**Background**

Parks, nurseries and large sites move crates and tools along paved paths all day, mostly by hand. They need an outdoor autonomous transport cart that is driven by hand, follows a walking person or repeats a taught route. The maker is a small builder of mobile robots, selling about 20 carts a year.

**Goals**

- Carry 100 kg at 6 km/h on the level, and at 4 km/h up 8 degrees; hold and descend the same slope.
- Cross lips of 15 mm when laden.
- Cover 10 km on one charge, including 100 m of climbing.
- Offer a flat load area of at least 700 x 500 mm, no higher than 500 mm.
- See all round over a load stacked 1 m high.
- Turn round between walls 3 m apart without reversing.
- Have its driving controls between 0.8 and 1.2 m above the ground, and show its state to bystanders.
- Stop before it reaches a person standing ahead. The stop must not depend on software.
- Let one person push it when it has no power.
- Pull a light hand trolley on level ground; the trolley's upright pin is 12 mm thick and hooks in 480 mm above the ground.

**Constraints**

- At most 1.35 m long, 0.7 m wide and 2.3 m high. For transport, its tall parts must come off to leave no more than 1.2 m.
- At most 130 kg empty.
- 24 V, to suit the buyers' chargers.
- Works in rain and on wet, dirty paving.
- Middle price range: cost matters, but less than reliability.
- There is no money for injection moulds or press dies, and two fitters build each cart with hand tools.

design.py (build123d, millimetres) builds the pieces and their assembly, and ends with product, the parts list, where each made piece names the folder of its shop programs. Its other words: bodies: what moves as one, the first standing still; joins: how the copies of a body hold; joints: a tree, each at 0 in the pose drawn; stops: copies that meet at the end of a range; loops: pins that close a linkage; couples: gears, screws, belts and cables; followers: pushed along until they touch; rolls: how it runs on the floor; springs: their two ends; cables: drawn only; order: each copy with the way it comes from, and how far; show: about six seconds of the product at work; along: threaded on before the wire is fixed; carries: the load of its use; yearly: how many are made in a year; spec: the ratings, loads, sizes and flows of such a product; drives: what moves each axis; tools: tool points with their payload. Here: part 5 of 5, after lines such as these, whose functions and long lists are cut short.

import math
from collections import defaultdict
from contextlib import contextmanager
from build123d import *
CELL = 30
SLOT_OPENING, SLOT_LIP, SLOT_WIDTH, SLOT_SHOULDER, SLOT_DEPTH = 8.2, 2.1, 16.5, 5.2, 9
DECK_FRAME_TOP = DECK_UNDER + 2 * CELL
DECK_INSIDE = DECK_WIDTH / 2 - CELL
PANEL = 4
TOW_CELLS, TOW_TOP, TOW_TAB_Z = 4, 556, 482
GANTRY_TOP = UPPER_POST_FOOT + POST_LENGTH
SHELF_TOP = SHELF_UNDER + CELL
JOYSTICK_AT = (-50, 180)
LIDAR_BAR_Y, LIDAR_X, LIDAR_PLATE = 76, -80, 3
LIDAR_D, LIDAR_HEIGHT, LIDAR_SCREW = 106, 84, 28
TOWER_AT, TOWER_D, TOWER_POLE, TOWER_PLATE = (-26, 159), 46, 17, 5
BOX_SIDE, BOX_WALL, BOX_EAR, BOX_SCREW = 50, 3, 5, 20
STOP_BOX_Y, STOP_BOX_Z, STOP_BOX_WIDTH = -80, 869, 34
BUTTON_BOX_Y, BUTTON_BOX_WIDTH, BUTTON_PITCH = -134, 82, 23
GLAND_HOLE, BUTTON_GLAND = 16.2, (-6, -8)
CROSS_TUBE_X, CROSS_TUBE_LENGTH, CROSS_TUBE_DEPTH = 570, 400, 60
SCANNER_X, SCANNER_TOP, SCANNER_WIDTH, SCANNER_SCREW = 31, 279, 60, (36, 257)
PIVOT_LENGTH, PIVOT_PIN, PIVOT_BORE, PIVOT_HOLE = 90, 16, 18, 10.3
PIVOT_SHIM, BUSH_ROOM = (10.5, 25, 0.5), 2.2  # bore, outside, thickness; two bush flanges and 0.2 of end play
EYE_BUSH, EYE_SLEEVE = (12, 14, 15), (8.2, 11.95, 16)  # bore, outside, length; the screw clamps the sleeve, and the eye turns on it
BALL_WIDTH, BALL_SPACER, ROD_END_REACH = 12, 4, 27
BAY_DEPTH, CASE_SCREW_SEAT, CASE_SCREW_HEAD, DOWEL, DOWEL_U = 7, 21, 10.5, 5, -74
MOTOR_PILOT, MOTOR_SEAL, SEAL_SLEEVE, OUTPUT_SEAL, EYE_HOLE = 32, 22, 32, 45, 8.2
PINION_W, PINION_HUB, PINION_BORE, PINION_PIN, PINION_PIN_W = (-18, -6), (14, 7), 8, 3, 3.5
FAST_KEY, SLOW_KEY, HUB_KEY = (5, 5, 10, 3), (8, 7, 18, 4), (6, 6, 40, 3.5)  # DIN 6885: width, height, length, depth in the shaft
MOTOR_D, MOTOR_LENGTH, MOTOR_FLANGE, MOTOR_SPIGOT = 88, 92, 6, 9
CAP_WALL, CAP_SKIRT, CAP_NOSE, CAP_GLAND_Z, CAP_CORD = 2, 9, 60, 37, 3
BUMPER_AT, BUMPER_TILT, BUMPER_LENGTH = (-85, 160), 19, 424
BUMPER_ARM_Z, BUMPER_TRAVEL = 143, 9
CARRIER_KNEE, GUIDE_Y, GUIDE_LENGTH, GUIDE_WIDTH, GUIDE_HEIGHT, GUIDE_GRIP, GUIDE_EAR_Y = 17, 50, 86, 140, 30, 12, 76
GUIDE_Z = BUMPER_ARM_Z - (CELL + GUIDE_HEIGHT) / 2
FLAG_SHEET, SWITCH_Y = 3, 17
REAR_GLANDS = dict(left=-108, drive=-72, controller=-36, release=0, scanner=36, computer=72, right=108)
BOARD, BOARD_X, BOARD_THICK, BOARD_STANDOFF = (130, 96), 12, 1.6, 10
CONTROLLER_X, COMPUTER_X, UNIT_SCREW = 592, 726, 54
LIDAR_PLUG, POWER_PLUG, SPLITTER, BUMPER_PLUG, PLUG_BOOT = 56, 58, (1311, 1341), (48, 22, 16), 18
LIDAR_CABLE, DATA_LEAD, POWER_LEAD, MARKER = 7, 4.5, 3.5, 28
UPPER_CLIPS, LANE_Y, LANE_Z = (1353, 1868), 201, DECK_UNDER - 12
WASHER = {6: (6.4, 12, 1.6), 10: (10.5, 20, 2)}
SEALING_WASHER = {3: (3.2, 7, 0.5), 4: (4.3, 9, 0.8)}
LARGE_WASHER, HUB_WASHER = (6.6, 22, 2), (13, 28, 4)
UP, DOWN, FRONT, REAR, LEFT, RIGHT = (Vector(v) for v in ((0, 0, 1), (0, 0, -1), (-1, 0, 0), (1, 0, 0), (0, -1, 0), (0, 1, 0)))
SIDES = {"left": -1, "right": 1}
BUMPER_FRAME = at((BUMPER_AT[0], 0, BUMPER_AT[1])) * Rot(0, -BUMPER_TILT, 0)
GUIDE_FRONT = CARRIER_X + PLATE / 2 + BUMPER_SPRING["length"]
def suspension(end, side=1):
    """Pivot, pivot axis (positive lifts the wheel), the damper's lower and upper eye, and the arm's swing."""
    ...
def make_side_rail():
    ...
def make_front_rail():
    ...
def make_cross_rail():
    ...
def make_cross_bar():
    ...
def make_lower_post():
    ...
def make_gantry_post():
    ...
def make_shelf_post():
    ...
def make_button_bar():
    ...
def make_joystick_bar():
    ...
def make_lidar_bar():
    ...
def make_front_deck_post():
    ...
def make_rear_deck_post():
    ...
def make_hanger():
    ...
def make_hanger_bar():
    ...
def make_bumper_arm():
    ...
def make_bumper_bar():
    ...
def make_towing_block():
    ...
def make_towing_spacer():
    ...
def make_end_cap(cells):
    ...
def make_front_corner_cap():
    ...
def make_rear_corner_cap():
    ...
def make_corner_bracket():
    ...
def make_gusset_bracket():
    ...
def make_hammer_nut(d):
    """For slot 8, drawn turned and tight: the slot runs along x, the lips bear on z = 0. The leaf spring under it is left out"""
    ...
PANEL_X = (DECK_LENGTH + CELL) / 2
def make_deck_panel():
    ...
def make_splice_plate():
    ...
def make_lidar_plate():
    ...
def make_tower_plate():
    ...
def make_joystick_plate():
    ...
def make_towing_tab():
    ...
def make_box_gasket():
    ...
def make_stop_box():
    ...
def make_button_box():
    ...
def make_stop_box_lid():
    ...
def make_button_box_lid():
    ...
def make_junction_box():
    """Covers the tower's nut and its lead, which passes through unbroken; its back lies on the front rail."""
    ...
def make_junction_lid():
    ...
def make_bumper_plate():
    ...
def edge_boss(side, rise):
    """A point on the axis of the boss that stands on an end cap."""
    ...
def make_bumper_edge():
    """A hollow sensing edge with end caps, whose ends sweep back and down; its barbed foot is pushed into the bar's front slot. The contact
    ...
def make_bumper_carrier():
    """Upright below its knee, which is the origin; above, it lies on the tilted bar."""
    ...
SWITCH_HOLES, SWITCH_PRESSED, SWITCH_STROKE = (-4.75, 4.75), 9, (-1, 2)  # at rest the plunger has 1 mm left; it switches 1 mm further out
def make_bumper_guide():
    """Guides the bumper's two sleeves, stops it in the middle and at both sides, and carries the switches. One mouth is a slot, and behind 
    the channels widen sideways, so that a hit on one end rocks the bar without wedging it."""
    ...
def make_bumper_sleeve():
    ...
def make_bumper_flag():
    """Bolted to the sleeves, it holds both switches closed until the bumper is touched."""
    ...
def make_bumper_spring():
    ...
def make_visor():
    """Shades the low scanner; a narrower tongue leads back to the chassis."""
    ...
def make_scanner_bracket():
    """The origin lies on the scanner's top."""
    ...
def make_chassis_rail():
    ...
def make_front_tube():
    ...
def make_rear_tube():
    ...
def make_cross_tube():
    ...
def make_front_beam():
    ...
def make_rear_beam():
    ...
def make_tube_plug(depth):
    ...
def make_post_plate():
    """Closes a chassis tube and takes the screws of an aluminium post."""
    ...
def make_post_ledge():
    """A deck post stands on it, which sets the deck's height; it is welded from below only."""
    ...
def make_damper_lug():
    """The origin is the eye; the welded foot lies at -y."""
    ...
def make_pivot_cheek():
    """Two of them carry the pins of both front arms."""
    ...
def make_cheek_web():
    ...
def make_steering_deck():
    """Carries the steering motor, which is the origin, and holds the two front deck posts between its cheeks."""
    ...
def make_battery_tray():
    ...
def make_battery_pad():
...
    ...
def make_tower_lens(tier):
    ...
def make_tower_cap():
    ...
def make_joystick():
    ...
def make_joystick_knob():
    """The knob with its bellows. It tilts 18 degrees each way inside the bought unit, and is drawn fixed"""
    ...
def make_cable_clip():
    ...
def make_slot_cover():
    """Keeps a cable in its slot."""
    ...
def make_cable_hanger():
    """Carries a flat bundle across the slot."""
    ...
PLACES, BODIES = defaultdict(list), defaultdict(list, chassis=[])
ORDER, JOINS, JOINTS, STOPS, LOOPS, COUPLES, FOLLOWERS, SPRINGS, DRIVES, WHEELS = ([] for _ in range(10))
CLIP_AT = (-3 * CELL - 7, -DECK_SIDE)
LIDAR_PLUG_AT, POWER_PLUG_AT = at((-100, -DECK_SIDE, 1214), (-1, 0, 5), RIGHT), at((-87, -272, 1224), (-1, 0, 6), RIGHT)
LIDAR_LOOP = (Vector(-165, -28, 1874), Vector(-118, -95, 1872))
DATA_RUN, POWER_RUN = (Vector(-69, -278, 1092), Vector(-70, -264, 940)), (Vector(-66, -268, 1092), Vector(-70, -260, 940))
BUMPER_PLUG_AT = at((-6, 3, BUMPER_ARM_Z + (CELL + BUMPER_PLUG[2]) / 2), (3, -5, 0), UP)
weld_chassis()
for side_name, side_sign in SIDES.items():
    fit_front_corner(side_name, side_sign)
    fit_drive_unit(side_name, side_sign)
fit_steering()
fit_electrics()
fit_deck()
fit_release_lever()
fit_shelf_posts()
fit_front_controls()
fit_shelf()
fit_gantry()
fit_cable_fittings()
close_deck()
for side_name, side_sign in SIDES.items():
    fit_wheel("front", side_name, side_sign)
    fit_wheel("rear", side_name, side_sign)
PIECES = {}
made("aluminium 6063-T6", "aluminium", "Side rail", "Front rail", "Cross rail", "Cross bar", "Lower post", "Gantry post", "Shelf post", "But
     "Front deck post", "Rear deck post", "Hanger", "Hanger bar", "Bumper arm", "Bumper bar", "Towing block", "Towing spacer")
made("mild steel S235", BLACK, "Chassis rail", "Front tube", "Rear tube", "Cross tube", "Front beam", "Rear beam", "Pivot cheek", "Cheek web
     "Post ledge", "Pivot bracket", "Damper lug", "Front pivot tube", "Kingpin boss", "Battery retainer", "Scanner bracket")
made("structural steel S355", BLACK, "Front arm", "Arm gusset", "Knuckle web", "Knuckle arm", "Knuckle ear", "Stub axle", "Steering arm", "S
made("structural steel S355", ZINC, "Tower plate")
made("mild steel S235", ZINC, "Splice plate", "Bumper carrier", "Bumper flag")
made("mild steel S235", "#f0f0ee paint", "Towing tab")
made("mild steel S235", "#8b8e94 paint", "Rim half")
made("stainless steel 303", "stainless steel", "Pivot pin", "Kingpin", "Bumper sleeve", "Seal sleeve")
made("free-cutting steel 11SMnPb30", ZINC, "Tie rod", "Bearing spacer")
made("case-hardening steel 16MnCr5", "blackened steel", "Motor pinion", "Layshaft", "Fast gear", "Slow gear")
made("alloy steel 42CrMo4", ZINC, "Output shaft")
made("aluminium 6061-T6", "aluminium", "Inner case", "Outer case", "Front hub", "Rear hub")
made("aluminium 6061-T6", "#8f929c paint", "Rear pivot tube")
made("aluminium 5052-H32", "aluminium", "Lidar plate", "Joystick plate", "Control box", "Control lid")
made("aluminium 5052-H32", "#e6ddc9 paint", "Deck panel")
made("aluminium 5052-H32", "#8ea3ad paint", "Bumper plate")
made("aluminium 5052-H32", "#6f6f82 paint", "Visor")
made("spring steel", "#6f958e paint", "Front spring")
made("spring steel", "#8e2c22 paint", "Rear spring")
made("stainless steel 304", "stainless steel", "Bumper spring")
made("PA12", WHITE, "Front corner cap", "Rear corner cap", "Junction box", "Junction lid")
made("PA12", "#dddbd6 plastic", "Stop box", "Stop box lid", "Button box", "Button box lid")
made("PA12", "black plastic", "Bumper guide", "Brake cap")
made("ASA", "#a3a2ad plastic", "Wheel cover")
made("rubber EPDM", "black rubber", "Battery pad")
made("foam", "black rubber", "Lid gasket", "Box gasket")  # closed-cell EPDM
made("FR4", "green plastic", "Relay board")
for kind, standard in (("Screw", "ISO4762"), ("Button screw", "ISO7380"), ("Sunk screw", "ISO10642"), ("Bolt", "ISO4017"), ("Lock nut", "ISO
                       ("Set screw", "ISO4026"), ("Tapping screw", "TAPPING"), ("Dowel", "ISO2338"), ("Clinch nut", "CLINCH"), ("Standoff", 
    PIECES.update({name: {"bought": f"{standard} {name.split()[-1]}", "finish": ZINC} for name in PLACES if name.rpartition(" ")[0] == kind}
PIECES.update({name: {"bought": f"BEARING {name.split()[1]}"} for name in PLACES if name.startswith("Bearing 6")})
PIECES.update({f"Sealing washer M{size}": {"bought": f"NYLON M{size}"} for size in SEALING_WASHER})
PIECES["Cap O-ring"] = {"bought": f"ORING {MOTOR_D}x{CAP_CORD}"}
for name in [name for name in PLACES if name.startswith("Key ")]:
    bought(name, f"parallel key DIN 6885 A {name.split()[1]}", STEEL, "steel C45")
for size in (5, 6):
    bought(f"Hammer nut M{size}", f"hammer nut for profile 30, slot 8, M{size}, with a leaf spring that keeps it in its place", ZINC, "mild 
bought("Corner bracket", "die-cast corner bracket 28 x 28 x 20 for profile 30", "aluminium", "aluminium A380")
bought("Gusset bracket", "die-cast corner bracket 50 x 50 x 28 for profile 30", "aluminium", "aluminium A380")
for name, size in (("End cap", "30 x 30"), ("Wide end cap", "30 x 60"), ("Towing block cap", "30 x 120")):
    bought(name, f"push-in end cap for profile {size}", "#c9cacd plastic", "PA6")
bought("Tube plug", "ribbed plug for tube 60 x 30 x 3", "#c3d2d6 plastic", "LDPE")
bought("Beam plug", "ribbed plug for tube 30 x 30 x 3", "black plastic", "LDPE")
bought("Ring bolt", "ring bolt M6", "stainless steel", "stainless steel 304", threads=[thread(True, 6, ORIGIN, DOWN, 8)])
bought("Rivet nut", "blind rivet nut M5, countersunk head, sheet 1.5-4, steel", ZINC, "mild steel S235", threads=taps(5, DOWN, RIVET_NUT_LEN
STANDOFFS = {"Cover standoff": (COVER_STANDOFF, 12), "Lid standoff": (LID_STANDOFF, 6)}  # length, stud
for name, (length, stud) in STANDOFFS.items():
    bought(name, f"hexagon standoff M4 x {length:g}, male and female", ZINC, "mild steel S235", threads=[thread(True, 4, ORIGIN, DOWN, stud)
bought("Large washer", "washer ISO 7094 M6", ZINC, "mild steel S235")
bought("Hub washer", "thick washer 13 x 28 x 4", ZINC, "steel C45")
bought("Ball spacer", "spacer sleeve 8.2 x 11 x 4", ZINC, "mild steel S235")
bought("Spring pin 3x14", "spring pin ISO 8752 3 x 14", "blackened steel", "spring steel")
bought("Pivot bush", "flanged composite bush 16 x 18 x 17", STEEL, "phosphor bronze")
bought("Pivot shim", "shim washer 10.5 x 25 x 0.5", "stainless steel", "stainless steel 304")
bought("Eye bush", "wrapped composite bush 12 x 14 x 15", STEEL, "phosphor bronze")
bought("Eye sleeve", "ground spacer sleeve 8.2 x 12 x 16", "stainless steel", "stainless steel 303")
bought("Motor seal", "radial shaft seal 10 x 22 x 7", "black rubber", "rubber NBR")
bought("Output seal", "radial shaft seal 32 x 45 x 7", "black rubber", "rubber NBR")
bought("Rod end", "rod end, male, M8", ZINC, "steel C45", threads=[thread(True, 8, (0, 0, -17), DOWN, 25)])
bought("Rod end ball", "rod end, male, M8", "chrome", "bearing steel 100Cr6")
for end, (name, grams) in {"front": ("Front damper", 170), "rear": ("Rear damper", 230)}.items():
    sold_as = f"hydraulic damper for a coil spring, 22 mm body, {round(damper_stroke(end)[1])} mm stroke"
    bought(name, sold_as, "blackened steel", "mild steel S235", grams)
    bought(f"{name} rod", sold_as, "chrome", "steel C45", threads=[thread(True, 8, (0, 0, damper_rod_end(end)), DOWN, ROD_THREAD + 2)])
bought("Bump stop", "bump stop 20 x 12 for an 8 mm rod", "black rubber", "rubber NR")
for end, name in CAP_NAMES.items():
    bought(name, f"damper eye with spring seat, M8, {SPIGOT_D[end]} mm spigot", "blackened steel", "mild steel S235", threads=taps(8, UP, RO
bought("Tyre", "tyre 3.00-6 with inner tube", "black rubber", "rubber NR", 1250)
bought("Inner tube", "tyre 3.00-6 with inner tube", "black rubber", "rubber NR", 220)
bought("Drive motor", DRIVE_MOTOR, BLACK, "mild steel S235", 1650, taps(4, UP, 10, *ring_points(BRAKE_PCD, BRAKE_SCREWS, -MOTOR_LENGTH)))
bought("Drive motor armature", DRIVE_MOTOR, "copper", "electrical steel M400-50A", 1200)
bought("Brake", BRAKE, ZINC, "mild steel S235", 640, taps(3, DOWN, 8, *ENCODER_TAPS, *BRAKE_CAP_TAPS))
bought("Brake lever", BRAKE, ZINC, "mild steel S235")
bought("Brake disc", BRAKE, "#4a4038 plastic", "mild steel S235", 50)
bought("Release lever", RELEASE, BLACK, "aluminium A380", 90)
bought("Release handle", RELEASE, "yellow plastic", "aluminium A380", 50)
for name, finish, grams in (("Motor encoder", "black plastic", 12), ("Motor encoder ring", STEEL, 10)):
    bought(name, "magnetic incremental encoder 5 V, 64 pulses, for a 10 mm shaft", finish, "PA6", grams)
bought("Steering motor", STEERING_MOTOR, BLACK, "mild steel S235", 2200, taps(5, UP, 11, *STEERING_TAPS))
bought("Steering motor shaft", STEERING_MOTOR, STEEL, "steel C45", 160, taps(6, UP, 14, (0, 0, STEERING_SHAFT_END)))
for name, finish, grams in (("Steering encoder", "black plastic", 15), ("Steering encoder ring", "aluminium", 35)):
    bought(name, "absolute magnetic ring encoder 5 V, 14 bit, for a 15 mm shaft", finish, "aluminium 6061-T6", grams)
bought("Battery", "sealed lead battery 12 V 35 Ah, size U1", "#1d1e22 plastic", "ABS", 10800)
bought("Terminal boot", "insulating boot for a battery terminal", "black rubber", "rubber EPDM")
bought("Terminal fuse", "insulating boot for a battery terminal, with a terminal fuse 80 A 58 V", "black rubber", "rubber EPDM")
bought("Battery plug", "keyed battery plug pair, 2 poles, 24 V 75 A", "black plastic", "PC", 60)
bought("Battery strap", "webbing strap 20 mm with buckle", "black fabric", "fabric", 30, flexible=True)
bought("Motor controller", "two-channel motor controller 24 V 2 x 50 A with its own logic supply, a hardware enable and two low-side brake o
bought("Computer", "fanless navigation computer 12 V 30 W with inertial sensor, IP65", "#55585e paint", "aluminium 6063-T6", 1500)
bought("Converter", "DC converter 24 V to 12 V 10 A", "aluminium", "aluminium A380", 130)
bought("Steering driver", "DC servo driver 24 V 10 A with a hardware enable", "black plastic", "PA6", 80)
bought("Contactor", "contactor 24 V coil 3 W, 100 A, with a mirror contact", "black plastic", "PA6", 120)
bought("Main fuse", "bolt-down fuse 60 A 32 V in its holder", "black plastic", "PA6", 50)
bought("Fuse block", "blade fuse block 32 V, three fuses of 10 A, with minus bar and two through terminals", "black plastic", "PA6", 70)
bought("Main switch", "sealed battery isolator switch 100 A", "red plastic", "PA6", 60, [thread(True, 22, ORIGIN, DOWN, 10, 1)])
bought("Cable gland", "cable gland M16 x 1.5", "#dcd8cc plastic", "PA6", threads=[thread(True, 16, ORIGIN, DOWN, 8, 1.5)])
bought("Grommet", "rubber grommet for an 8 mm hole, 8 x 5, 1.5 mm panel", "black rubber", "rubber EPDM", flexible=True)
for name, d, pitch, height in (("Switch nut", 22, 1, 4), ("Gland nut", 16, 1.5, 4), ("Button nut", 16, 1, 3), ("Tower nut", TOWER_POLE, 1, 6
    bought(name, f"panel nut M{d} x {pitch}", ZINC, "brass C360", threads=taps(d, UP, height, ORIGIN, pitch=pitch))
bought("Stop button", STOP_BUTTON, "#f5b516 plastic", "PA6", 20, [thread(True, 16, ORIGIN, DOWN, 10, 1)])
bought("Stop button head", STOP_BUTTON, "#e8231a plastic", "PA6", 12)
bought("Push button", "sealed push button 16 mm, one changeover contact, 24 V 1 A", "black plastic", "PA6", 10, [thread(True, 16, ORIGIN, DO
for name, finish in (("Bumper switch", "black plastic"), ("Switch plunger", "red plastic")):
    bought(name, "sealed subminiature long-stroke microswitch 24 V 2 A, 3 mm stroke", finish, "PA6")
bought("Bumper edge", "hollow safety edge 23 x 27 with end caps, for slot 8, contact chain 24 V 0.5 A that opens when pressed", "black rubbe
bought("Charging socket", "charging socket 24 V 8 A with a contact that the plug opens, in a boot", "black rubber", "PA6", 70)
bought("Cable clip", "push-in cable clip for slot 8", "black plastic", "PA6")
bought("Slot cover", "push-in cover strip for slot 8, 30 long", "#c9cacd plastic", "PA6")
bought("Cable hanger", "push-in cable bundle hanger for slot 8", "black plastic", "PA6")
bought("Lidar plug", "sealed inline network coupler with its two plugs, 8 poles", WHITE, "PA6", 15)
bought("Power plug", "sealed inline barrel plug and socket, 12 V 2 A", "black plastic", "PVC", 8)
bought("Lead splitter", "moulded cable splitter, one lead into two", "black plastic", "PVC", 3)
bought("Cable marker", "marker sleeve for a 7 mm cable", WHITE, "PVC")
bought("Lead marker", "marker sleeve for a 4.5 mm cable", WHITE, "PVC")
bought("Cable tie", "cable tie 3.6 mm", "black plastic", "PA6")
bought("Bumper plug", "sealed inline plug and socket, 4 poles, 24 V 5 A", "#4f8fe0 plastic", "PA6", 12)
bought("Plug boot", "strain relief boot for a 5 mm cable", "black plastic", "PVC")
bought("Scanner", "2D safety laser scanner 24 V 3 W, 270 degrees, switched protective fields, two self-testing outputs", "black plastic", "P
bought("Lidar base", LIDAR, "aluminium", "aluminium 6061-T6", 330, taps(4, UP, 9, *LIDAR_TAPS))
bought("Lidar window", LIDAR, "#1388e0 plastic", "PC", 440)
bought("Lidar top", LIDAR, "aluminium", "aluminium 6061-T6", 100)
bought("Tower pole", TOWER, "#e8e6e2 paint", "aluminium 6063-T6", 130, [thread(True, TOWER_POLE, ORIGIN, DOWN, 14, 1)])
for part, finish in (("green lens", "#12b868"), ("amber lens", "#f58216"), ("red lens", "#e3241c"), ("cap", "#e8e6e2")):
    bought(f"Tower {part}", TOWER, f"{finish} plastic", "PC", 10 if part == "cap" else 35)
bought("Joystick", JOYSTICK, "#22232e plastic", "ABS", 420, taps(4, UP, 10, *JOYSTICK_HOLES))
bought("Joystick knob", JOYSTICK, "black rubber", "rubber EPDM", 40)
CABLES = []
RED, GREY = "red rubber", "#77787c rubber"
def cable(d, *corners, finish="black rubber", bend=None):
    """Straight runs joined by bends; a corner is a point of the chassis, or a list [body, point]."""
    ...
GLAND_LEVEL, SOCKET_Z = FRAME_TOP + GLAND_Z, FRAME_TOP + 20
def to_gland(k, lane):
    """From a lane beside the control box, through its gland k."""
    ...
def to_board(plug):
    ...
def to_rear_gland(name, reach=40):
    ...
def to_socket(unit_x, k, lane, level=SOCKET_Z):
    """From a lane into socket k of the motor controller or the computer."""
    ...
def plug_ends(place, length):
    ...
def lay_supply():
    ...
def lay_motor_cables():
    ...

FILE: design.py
def lay_front_cables():
    slot, post = CELL / 2 - SLOT_DEPTH + 3.6, -CELL / 2  # a cable's middle in a slot, from the profile's middle
    lead = Vector(LIDAR_X - LIDAR_D / 2 - LIDAR_LEAD[0], 0, GANTRY_TOP + CELL + LIDAR_PLATE + LIDAR_LEAD[1])
    cable(LIDAR_CABLE, lead, (-176, 0, lead.Z), (-176, 0, 1890), *LIDAR_LOOP, (-96, -170, 1903), (*CLIP_AT, 1903), (*CLIP_AT, SPLITTER[1]), bend=28)
    for d, place, length, run, aside, depth, finish in ((DATA_LEAD, LIDAR_PLUG_AT, LIDAR_PLUG, DATA_RUN, 0, 12.6, GREY), (POWER_LEAD, POWER_PLUG_AT, POWER_PLUG, POWER_RUN, 5, 8.2, "black rubber")):
        below, low, high, above = plug_ends(place, length)
        in_slot, lane = CELL / 2 - DECK_INSIDE + depth, aside - 217
        cable(d, Vector(*CLIP_AT, SPLITTER[0]) + RIGHT * (aside - 2.5), above, high)
        cable(d, low, below, *run, (aside - 65, aside - 261, 850), (aside - 36, -230, 800), (post, depth - 242, 770), (post, in_slot, 730), (post, in_slot, 510), (post, depth - 244, 480),
              (-35, aside - 228, 440), (-35, lane, LANE_Z), (640, lane, LANE_Z), *to_socket(COMPUTER_X, 0, lane), finish=finish, bend=40)
    cable(5, (JOYSTICK_AT[0] - 34, JOYSTICK_AT[1] - 58, SHELF_TOP + 10), (-68, 100, 902), (-37, 35, 852), (-37, -18, 832), (post, -26, 815), (post, -slot, 785), (post, -slot, 485), (post, -22, 455),
          (-36, -34, 435), (-36, -44, LANE_Z), (-22, -204, LANE_Z), (50, -204, LANE_Z), (660, -204, LANE_Z), *to_socket(COMPUTER_X, 1, -204), bend=30)
    way_out = Vector(BUTTON_GLAND[0] - CELL, BUTTON_BOX_Y + BUTTON_BOX_WIDTH / 2, SHELF_TOP + BOX_EAR + BOX_SIDE / 2 + BUTTON_GLAND[1])
    cable(4, (-CELL - 5, BUTTON_BOX_Y, way_out.Z + 15), way_out + LEFT * 41, way_out + RIGHT * 34, (-42, -32, SHELF_TOP + 3), (-48, -4, SHELF_TOP + 3), (-50, -4, 870), (-64, -20, 846), (-40, 24, 820), (post, 26, 800), (post, slot, 770), (post, slot, 485),
          (post, 22, 455), (-34, 34, 435), (-34, 44, LANE_Z), (-16, 198, LANE_Z), (50, 198, LANE_Z), *to_gland(3, 198), *to_board("buttons"), finish=GREY)
    cable(5, (*TOWER_AT, DECK_FRAME_TOP + TOWER_PLATE - 14), (*TOWER_AT, LANE_Z - 2), (-4, 206, LANE_Z), *to_gland(2, 206), *to_board("tower"), finish=GREY)
    stop = Vector(-2 * CELL - BOX_EAR - BOX_SIDE / 2, STOP_BOX_Y, STOP_BOX_Z)
    cable(5, stop + (-4, -7.5, 0), stop + LEFT * 16, stop + LEFT * 66, stop + (10, -66, -54), (-46, 0, 800), (post - slot, 0, 760), (post - slot, 0, 500), (-46, 0, 460),
          (-12, -196, 412), (-4, -196, LANE_Z), *to_gland(0, -196), *to_board("stop"), finish=GREY)
    for x, drop, lane, end in ((46, 14, 214, to_socket(COMPUTER_X, 0, 214)), (40, 28, 220, [(600, 220, GLAND_LEVEL + 2), (600, REAR_GLANDS["scanner"], GLAND_LEVEL), *to_rear_gland("scanner"), *to_board("scanner")])):
        cable(5, *[(SCANNER_X, y, SCANNER_TOP - drop) for y in (SCANNER_WIDTH / 2, 62 + drop / 2)], (x, 62, 312), (x, 62, LANE_Z - 8), (x + 24, lane, LANE_Z), (550, lane, LANE_Z), *end)
    before, start, end, after = plug_ends(BUMPER_PLUG_AT, BUMPER_PLUG[0])
    tag, level = GUIDE_FRONT + GUIDE_LENGTH - SWITCH_PRESSED - 10.4, GUIDE_Z + GUIDE_HEIGHT / 2 - GUIDE_GRIP - 3.2
    cable(2, *[(x, y, level) for x, y in ((tag, SWITCH_Y - 8), (tag - 8, SWITCH_Y - 8), (tag - 8, 8 - SWITCH_Y), (tag, 8 - SWITCH_Y))])
    for side in (-1, 1):
        y, under = side * (SWITCH_Y + 8), GUIDE_Z - GUIDE_HEIGHT / 2 - 3
        cable(2, (tag, y, level), (GUIDE_FRONT + 30, y, level), (GUIDE_FRONT + 12, y, under), (GUIDE_FRONT - 5, y, under), (GUIDE_FRONT - 5, y, start.Z), before, start)
    boss, lead = ((BUMPER_FRAME * Pos(edge_boss(1, rise) + FRONT * CELL / 2)).position for rise in (5, 18))
    cable(3, ["bumper", boss], ["bumper", lead], *[["bumper", (BUMPER_FRAME * Pos(CELL / 2 + 8, y, 6)).position] for y in (BUMPER_LENGTH / 2 + 14, 110)], before, start)
    cable(5, end, after, (46, -60, 172), (46, -62, LANE_Z - 8), (70, -188, LANE_Z), *to_gland(1, -188), *to_board("bumper"))


lay_supply()
lay_motor_cables()
lay_front_cables()

if __name__ == "__main__":

    def copies(name, piece):
        return [place * piece for place in PLACES[name]]

    assembly = Compound(children=[
        *copies("Chassis rail", make_chassis_rail()),  # Chassis rail
        *copies("Front tube", make_front_tube()),  # Front tube
        *copies("Rear tube", make_rear_tube()),  # Rear tube
        *copies("Cross tube", make_cross_tube()),  # Cross tube
        *copies("Front beam", make_front_beam()),  # Front beam
        *copies("Rear beam", make_rear_beam()),  # Rear beam
        *copies("Pivot cheek", make_pivot_cheek()),  # Pivot cheek
        *copies("Cheek web", make_cheek_web()),  # Cheek web
        *copies("Battery tray", make_battery_tray()),  # Battery tray
        *copies("Steering deck", make_steering_deck()),  # Steering deck
        *copies("Post plate", make_post_plate()),  # Post plate
        *copies("Post ledge", make_post_ledge()),  # Post ledge
        *copies("Pivot bracket", make_pivot_bracket()),  # Pivot bracket
        *copies("Damper lug", make_damper_lug()),  # Damper lug
        *copies("Rivet nut", make_rivet_nut()),  # Rivet nut
        *copies("Battery pad", make_battery_pad()),  # Battery pad
        *copies("Tube plug", make_tube_plug(CROSS_TUBE_DEPTH)),  # Tube plug
        *copies("Beam plug", make_tube_plug(CELL)),  # Beam plug
        *copies("Front arm", make_front_arm()),  # Front arm
        *copies("Front pivot tube", make_front_pivot_tube()),  # Front pivot tube
        *copies("Kingpin boss", make_kingpin_boss()),  # Kingpin boss
        *copies("Arm gusset", make_arm_gusset()),  # Arm gusset
        *copies("Pivot bush", make_flanged_bush(PIVOT_PIN, 17, 1)),  # Pivot bush
        *copies("Pivot pin", make_pivot_pin()),  # Pivot pin
        *copies("Pivot shim", make_ring(*PIVOT_SHIM)),  # Pivot shim
        *copies("Washer M10", make_ring(*WASHER[10])),  # Washer M10
        *copies("Bolt M10x20", make_hexagon_bolt(10, 20)),  # Bolt M10x20
        *copies("Front damper", make_damper("front")),  # Front damper
        *copies("Front damper rod", make_damper_rod("front")),  # Front damper rod
        *copies("Bump stop", make_bump_stop()),  # Bump stop
        *copies("Front spring", make_front_spring()),  # Front spring
        *copies("Damper cap", make_damper_cap("front")),  # Damper cap
        *copies("Eye bush", make_ring(*EYE_BUSH)),  # Eye bush
        *copies("Eye sleeve", make_ring(*EYE_SLEEVE)),  # Eye sleeve
        *copies("Screw M8x35", make_cap_screw(8, 35)),  # Screw M8x35
        *copies("Lock nut M8", make_lock_nut(8)),  # Lock nut M8
        *copies("Knuckle web", make_knuckle_web()),  # Knuckle web
        *copies("Knuckle arm", make_knuckle_arm()),  # Knuckle arm
        *copies("Knuckle ear", make_knuckle_ear()),  # Knuckle ear
        *copies("Stub axle", make_stub_axle()),  # Stub axle
        *copies("Kingpin", make_kingpin()),  # Kingpin
        *copies("Screw M10x100", make_cap_screw(10, 100)),  # Screw M10x100
        *copies("Lock nut M10", make_lock_nut(10)),  # Lock nut M10
        *copies("Inner case", make_inner_case()),  # Inner case
        *copies("Rear pivot tube", make_rear_pivot_tube()),  # Rear pivot tube
        *copies("Motor seal", make_shaft_seal(10, MOTOR_SEAL)),  # Motor seal
        *copies("Drive motor", make_drive_motor()),  # Drive motor
        *copies("Drive motor armature", make_armature()),  # Drive motor armature
        *copies("Key 3x3x10", make_key(*BRAKE_KEY[:3])),  # Key 3x3x10
        *copies("Brake", make_brake()),  # Brake
        *copies("Brake lever", make_brake_lever()),  # Brake lever
        *copies("Brake disc", make_brake_disc()),  # Brake disc
        *copies("Screw M4x40", make_cap_screw(4, 40)),  # Screw M4x40
        *copies("Motor encoder", make_motor_encoder()),  # Motor encoder
        *copies("Motor encoder ring", make_ring(10, 20, 9)),  # Motor encoder ring
        *copies("Screw M3x8", make_cap_screw(3, 8)),  # Screw M3x8
        *copies("Brake cap", make_brake_cap()),  # Brake cap
        *copies("Cap O-ring", make_o_ring(MOTOR_D, CAP_CORD)),  # Cap O-ring
        *copies("Sealing washer M3", make_ring(*SEALING_WASHER[3])),  # Sealing washer M3
        *copies("Screw M3x16", make_cap_screw(3, 16)),  # Screw M3x16
        *copies("Motor pinion", make_motor_pinion()),  # Motor pinion
        *copies("Spring pin 3x14", make_pin(PINION_PIN, PINION_HUB[0], 1.8)),  # Spring pin 3x14
        *copies("Screw M5x16", make_cap_screw(5, 16)),  # Screw M5x16
        *copies("Bearing 6001 outer ring", make_outer_ring(6001)),  # Bearing 6001 outer ring
        *copies("Bearing 6001 inner ring", make_inner_ring(6001)),  # Bearing 6001 inner ring
        *copies("Bearing 6204 outer ring", make_outer_ring(6204)),  # Bearing 6204 outer ring
        *copies("Bearing 6204 inner ring", make_inner_ring(6204)),  # Bearing 6204 inner ring
        *copies("Layshaft", make_layshaft()),  # Layshaft
        *copies("Key 5x5x10", make_key(*FAST_KEY[:3])),  # Key 5x5x10
        *copies("Fast gear", make_fast_gear()),  # Fast gear
        *copies("Output shaft", make_output_shaft()),  # Output shaft
        *copies("Key 8x7x18", make_key(*SLOW_KEY[:3])),  # Key 8x7x18
        *copies("Slow gear", make_slow_gear()),  # Slow gear
        *copies("Dowel 5x16", make_pin(DOWEL, 16)),  # Dowel 5x16
        *copies("Outer case", make_outer_case()),  # Outer case
        *copies("Output seal", make_shaft_seal(SEAL_SLEEVE, OUTPUT_SEAL)),  # Output seal
        *copies("Bearing 6205 outer ring", make_outer_ring(6205)),  # Bearing 6205 outer ring
        *copies("Bearing 6205 inner ring", make_inner_ring(6205)),  # Bearing 6205 inner ring
        *copies("Screw M6x35", make_cap_screw(6, 35)),  # Screw M6x35
        *copies("Seal sleeve", make_seal_sleeve()),  # Seal sleeve
        *copies("Rear damper", make_damper("rear")),  # Rear damper
        *copies("Rear damper rod", make_damper_rod("rear")),  # Rear damper rod
        *copies("Rear spring", make_rear_spring()),  # Rear spring
        *copies("Rear damper cap", make_damper_cap("rear")),  # Rear damper cap
        *copies("Screw M8x50", make_cap_screw(8, 50)),  # Screw M8x50
        *copies("Steering motor", make_steering_motor()),  # Steering motor
        *copies("Steering motor shaft", make_steering_shaft()),  # Steering motor shaft
        *copies("Screw M5x12", make_cap_screw(5, 12)),  # Screw M5x12
        *copies("Key 5x5x32", make_key(*STEERING_KEY[:3])),  # Key 5x5x32
        *copies("Steering encoder ring", make_steering_ring()),  # Steering encoder ring
        *copies("Steering encoder", make_steering_reader()),  # Steering encoder
        *copies("Screw M3x12", make_cap_screw(3, 12)),  # Screw M3x12
        *copies("Steering hub", make_steering_hub()),  # Steering hub
        *copies("Steering arm", make_steering_arm()),  # Steering arm
        *copies("Large washer", make_ring(*LARGE_WASHER)),  # Large washer
        *copies("Screw M6x12", make_cap_screw(6, 12)),  # Screw M6x12
        *copies("Ball spacer", make_ring(8.2, 11, BALL_SPACER)),  # Ball spacer
        *copies("Tie rod", make_tie_rod()),  # Tie rod
        *copies("Rod end", make_rod_end()),  # Rod end
        *copies("Rod end ball", make_rod_end_ball()),  # Rod end ball
        *copies("Thin nut M8", make_plain_nut(8, 13, 4)),  # Thin nut M8
        *copies("Screw M8x25", make_cap_screw(8, 25)),  # Screw M8x25
        *copies("Battery", make_battery()),  # Battery
        *copies("Terminal fuse", make_terminal_fuse()),  # Terminal fuse
        *copies("Terminal boot", make_terminal_boot()),  # Terminal boot
        *copies("Battery strap", make_battery_strap()),  # Battery strap
        *copies("Battery retainer", make_battery_retainer()),  # Battery retainer
        *copies("Motor controller", make_motor_controller()),  # Motor controller
        *copies("Computer", make_computer()),  # Computer

        *copies("Control box", make_control_box()),  # Control box
        *copies("Clinch nut M4", make_clinch_nut()),  # Clinch nut M4
        *copies("Standoff M3x10", make_ring(3, 4.2, BOARD_STANDOFF)),  # Standoff M3x10
        *copies("Relay board", make_relay_board()),  # Relay board
        *copies("Screw M3x6", make_cap_screw(3, 6)),  # Screw M3x6
        *copies("Switch nut", make_plain_nut(22, 27, 4)),  # Switch nut
        *copies("Main switch", make_main_switch()),  # Main switch
        *copies("Contactor", make_contactor()),  # Contactor
        *copies("Screw M4x8", make_cap_screw(4, 8)),  # Screw M4x8
        *copies("Main fuse", make_main_fuse()),  # Main fuse
        *copies("Steering driver", make_steering_driver()),  # Steering driver
        *copies("Converter", make_converter()),  # Converter
        *copies("Fuse block", make_fuse_block()),  # Fuse block
        *copies("Gland nut", make_plain_nut(16, 20, 4)),  # Gland nut
        *copies("Cable gland", make_cable_gland()),  # Cable gland
        *copies("Lid standoff", make_standoff(*STANDOFFS["Lid standoff"])),  # Lid standoff
        *copies("Control lid", make_control_lid()),  # Control lid
        *copies("Lid gasket", make_lid_gasket()),  # Lid gasket
        *copies("Sealing washer M4", make_ring(*SEALING_WASHER[4])),  # Sealing washer M4
        *copies("Hanger", make_hanger()),  # Hanger
        *copies("End cap", make_end_cap(1)),  # End cap
        *copies("Hammer nut M6", make_hammer_nut(6)),  # Hammer nut M6
        *copies("Front deck post", make_front_deck_post()),  # Front deck post
        *copies("Rear deck post", make_rear_deck_post()),  # Rear deck post
        *copies("Scanner", make_scanner()),  # Scanner
        *copies("Scanner bracket", make_scanner_bracket()),  # Scanner bracket
        *copies("Visor", make_visor()),  # Visor
        *copies("Hanger bar", make_hanger_bar()),  # Hanger bar
        *copies("Corner bracket", make_corner_bracket()),  # Corner bracket
        *copies("Bumper arm", make_bumper_arm()),  # Bumper arm
        *copies("Bumper guide", make_bumper_guide()),  # Bumper guide
        *copies("Washer M6", make_ring(*WASHER[6])),  # Washer M6
        *copies("Screw M6x20", make_cap_screw(6, 20)),  # Screw M6x20
        *copies("Bumper switch", make_bumper_switch()),  # Bumper switch
        *copies("Switch plunger", make_switch_plunger()),  # Switch plunger
        *copies("Tapping screw 2.2x13", make_tapping_screw(2.2, 13)),  # Tapping screw 2.2x13
        *copies("Bumper flag", make_bumper_flag()),  # Bumper flag
        *copies("Screw M8x130", make_cap_screw(8, 130)),  # Screw M8x130
        *copies("Screw M6x70", make_cap_screw(6, 70)),  # Screw M6x70
        *copies("Bumper sleeve", make_bumper_sleeve()),  # Bumper sleeve
        *copies("Bumper spring", make_bumper_spring()),  # Bumper spring
        *copies("Bumper bar", make_bumper_bar()),  # Bumper bar
        *copies("Set screw M6x8", make_set_screw(6, 8)),  # Set screw M6x8
        *copies("Bumper edge", make_bumper_edge()),  # Bumper edge
        *copies("Bumper plate", make_bumper_plate()),  # Bumper plate
        *copies("Button screw M6x10", make_button_screw(6, 10)),  # Button screw M6x10
        *copies("Bumper carrier", make_bumper_carrier()),  # Bumper carrier
        *copies("Lock nut M6", make_lock_nut(6)),  # Lock nut M6
        *copies("Gusset bracket", make_gusset_bracket()),  # Gusset bracket
        *copies("Front rail", make_front_rail()),  # Front rail
        *copies("Cross bar", make_cross_bar()),  # Cross bar
        *copies("Cross rail", make_cross_rail()),  # Cross rail
        *copies("Side rail", make_side_rail()),  # Side rail
        *copies("Button screw M8x45", make_button_screw(8, 45)),  # Button screw M8x45
        *copies("Front corner cap", make_front_corner_cap()),  # Front corner cap
        *copies("Rear corner cap", make_rear_corner_cap()),  # Rear corner cap
        *copies("Charging socket", make_charging_socket()),  # Charging socket
        *copies("Towing spacer", make_towing_spacer()),  # Towing spacer
        *copies("Towing block", make_towing_block()),  # Towing block
        *copies("Towing block cap", make_end_cap(TOW_CELLS)),  # Towing block cap
        *copies("Towing tab", make_towing_tab()),  # Towing tab
        *copies("Ring bolt", make_ring_bolt()),  # Ring bolt
        *copies("Release lever", make_release_lever()),  # Release lever
        *copies("Release handle", make_release_handle()),  # Release handle
        *copies("Shelf post", make_shelf_post()),  # Shelf post
        *copies("Stop box", make_stop_box()),  # Stop box
        *copies("Button nut", make_plain_nut(16, 19, 3)),  # Button nut
        *copies("Stop button", make_stop_button()),  # Stop button
        *copies("Stop button head", make_stop_head()),  # Stop button head
        *copies("Box gasket", make_box_gasket()),  # Box gasket
        *copies("Stop box lid", make_stop_box_lid()),  # Stop box lid
        *copies("Tapping screw 2.9x13", make_tapping_screw(2.9, 13)),  # Tapping screw 2.9x13
        *copies("Screw M6x14", make_cap_screw(6, 14)),  # Screw M6x14
        *copies("Junction box", make_junction_box()),  # Junction box
        *copies("Grommet", make_grommet()),  # Grommet
        *copies("Junction lid", make_junction_lid()),  # Junction lid
        *copies("Tower plate", make_tower_plate()),  # Tower plate
        *copies("Tower pole", make_tower_pole()),  # Tower pole
        *copies("Tower green lens", make_tower_lens(0)),  # Tower green lens
        *copies("Tower amber lens", make_tower_lens(1)),  # Tower amber lens
        *copies("Tower red lens", make_tower_lens(2)),  # Tower red lens
        *copies("Tower cap", make_tower_cap()),  # Tower cap
        *copies("Tower nut", make_plain_nut(TOWER_POLE, 24, 6)),  # Tower nut
        *copies("Button bar", make_button_bar()),  # Button bar
        *copies("Splice plate", make_splice_plate()),  # Splice plate
        *copies("Screw M6x10", make_cap_screw(6, 10)),  # Screw M6x10
        *copies("Joystick bar", make_joystick_bar()),  # Joystick bar
        *copies("Wide end cap", make_end_cap(2)),  # Wide end cap
        *copies("Button box", make_button_box()),  # Button box
        *copies("Push button", make_push_button()),  # Push button
        *copies("Button box lid", make_button_box_lid()),  # Button box lid
        *copies("Joystick plate", make_joystick_plate()),  # Joystick plate
        *copies("Joystick", make_joystick()),  # Joystick
        *copies("Joystick knob", make_joystick_knob()),  # Joystick knob
        *copies("Sunk screw M4x10", make_sunk_screw(4, 10)),  # Sunk screw M4x10
        *copies("Lower post", make_lower_post()),  # Lower post
        *copies("Gantry post", make_gantry_post()),  # Gantry post
        *copies("Screw M6x40", make_cap_screw(6, 40)),  # Screw M6x40
        *copies("Lidar bar", make_lidar_bar()),  # Lidar bar
        *copies("Lidar plate", make_lidar_plate()),  # Lidar plate
        *copies("Lidar base", make_lidar_base()),  # Lidar base
        *copies("Lidar window", make_lidar_window()),  # Lidar window
        *copies("Lidar top", make_lidar_top()),  # Lidar top
        *copies("Screw M4x10", make_cap_screw(4, 10)),  # Screw M4x10
        *copies("Cable clip", make_cable_clip()),  # Cable clip
        *copies("Cable hanger", make_cable_hanger()),  # Cable hanger
        *copies("Slot cover", make_slot_cover()),  # Slot cover
        *copies("Lead splitter", make_lead_splitter()),  # Lead splitter
        *copies("Power plug", make_power_plug()),  # Power plug
        *copies("Lidar plug", make_lidar_plug()),  # Lidar plug
        *copies("Cable marker", make_ring(LIDAR_CABLE + 0.2, LIDAR_CABLE + 2, MARKER)),  # Cable marker
        *copies("Lead marker", make_ring(DATA_LEAD + 0.2, DATA_LEAD + 2, MARKER)),  # Lead marker
        *copies("Cable tie", make_cable_tie()),  # Cable tie
        *copies("Plug boot", make_plug_boot()),  # Plug boot
        *copies("Bumper plug", make_inline_plug(*BUMPER_PLUG)),  # Bumper plug
        *copies("Battery plug", make_battery_plug()),  # Battery plug
        *copies("Hammer nut M5", make_hammer_nut(5)),  # Hammer nut M5
        *copies("Deck panel", make_deck_panel()),  # Deck panel
        *copies("Sunk screw M5x12", make_sunk_screw(5, 12)),  # Sunk screw M5x12
        *copies("Front hub", make_front_hub()),  # Front hub
        *copies("Bearing 6203 outer ring", make_outer_ring(6203)),  # Bearing 6203 outer ring
        *copies("Bearing 6203 inner ring", make_inner_ring(6203)),  # Bearing 6203 inner ring
        *copies("Bearing spacer", make_bearing_spacer()),  # Bearing spacer
        *copies("Hub washer", make_ring(*HUB_WASHER)),  # Hub washer
        *copies("Lock nut M12", make_lock_nut(12)),  # Lock nut M12
        *copies("Tyre", make_tyre()),  # Tyre
        *copies("Inner tube", make_inner_tube()),  # Inner tube
        *copies("Rim half", make_rim_half()),  # Rim half
        *copies("Screw M8x16", make_cap_screw(8, 16)),  # Screw M8x16
        *copies("Cover standoff", make_standoff(*STANDOFFS["Cover standoff"])),  # Cover standoff
        *copies("Wheel cover", make_wheel_cover()),  # Wheel cover
        *copies("Key 6x6x40", make_key(*HUB_KEY[:3])),  # Key 6x6x40
        *copies("Rear hub", make_rear_hub()),  # Rear hub
    ])

BUMPS = {f"{name} {end} arm": suspension(end)[4] for name in SIDES for end in ("front", "rear")}
LEVEL = dict.fromkeys(BUMPS, 0)
product = {
    "name": "Outdoor autonomous transport cart",
    "yearly": 20,
    "pieces": PIECES,
    "bodies": BODIES,
    "joins": JOINS,
    "joints": JOINTS,
    "stops": STOPS,
    "loops": LOOPS,
    "couples": COUPLES,
    "followers": FOLLOWERS,
    "springs": SPRINGS,
    "drives": DRIVES,
    "rolls": {"along": FRONT, "wheels": WHEELS},
    "tools": [{"on": "Deck panel-1", "at": (PANEL_X, 0, DECK_FRAME_TOP + PANEL), "payload_kg": 100}],
    "carries": [{"on": ["Deck panel-1"], "newtons": 1000}],
    # Rails. Battery 24 V, 35 Ah: two batteries in series, each with an 80 A terminal fuse and a plug; 60 A main fuse, main switch; 10 mm2 wire. The charging socket (8 A) joins behind the main fuse, through one of 10 A.
    # Drive 24 V, 68 A peak: through the contactor, which 100 ohms on the relay board precharge, to the motor controller (2 x 50 A) and, through a 10 A fuse, to the steering driver.
    # Logic 12 V, 10 A: through a 10 A fuse and the converter to the computer (2.5 A), which feeds lidar (0.9 A) and joystick, and stays on in a stop.
    # Relay board 24 V, 2 A fuse: the contactor's coil, both brakes (0.3 A each), the scanner (0.13 A), the motor controller's logic, signal tower (3 x 40 mA) and shelf buttons (reset, follow, replay).
    # Drive motors (34 A peak, 2 x 4 mm2) and motor encoders (5 V): motor controller, a cable each with a loop at the swing arm.
    # Steering motor (7 A peak) and its encoder (5 V): steering driver, through the first two glands on the right. Beyond 35 degrees of the arm the driver's current limit holds the motor to 30 N m.
    # Stop loop, two channels: each output of the scanner feeds a force-guided relay through one contact of the stop button. The coils return through the sensing edge, both bumper switches,
    # the charging socket's contact and the release lever's switch. Either relay cuts both brake coils, the contactor and the enables of motor controller and steering driver, with no software.
    # The scanner's field grows with speed, to 2 m at 6 km/h against 0.8 m to stop on dry paving and about 1.7 m on wet; edge and bumper catch what lies under it. Reset bridges nothing: it acts once, when let go, and only if
    # both relays and the contactor have dropped. A cart that stands against something is pushed off with the release lever. Nothing has a fan.
    "cables": CABLES,
    "order": ORDER,
    "show": [
        {"move": {"roll": 400, **LEVEL}, "seconds": 1},
        *[{"move": {"roll": roll, **LEVEL, **{arm: 0.7 * BUMPS[arm] for arm in BUMPS if end in arm}}, "seconds": 0.5} for roll, end in ((600, "front"), (900, "rear"))],
        {"move": {"roll": 1100, "steering arm": 38, **LEVEL}, "seconds": 1},
        {"move": {"roll": 1300, "steering arm": -38, **LEVEL}, "seconds": 1.5},
        {"move": {"roll": 1450, "steering arm": 0, **LEVEL}, "seconds": 0.8},
        {"move": {"roll": 1460, "bumper": BUMPER_TRAVEL, **LEVEL}, "seconds": 0.3},
        {"move": {"roll": 1100, "bumper": 0, **LEVEL}, "seconds": 1},
    ],
    "spec": {"size": [1183, 618, 2011], "grams": 100000, "volts": 24},
}
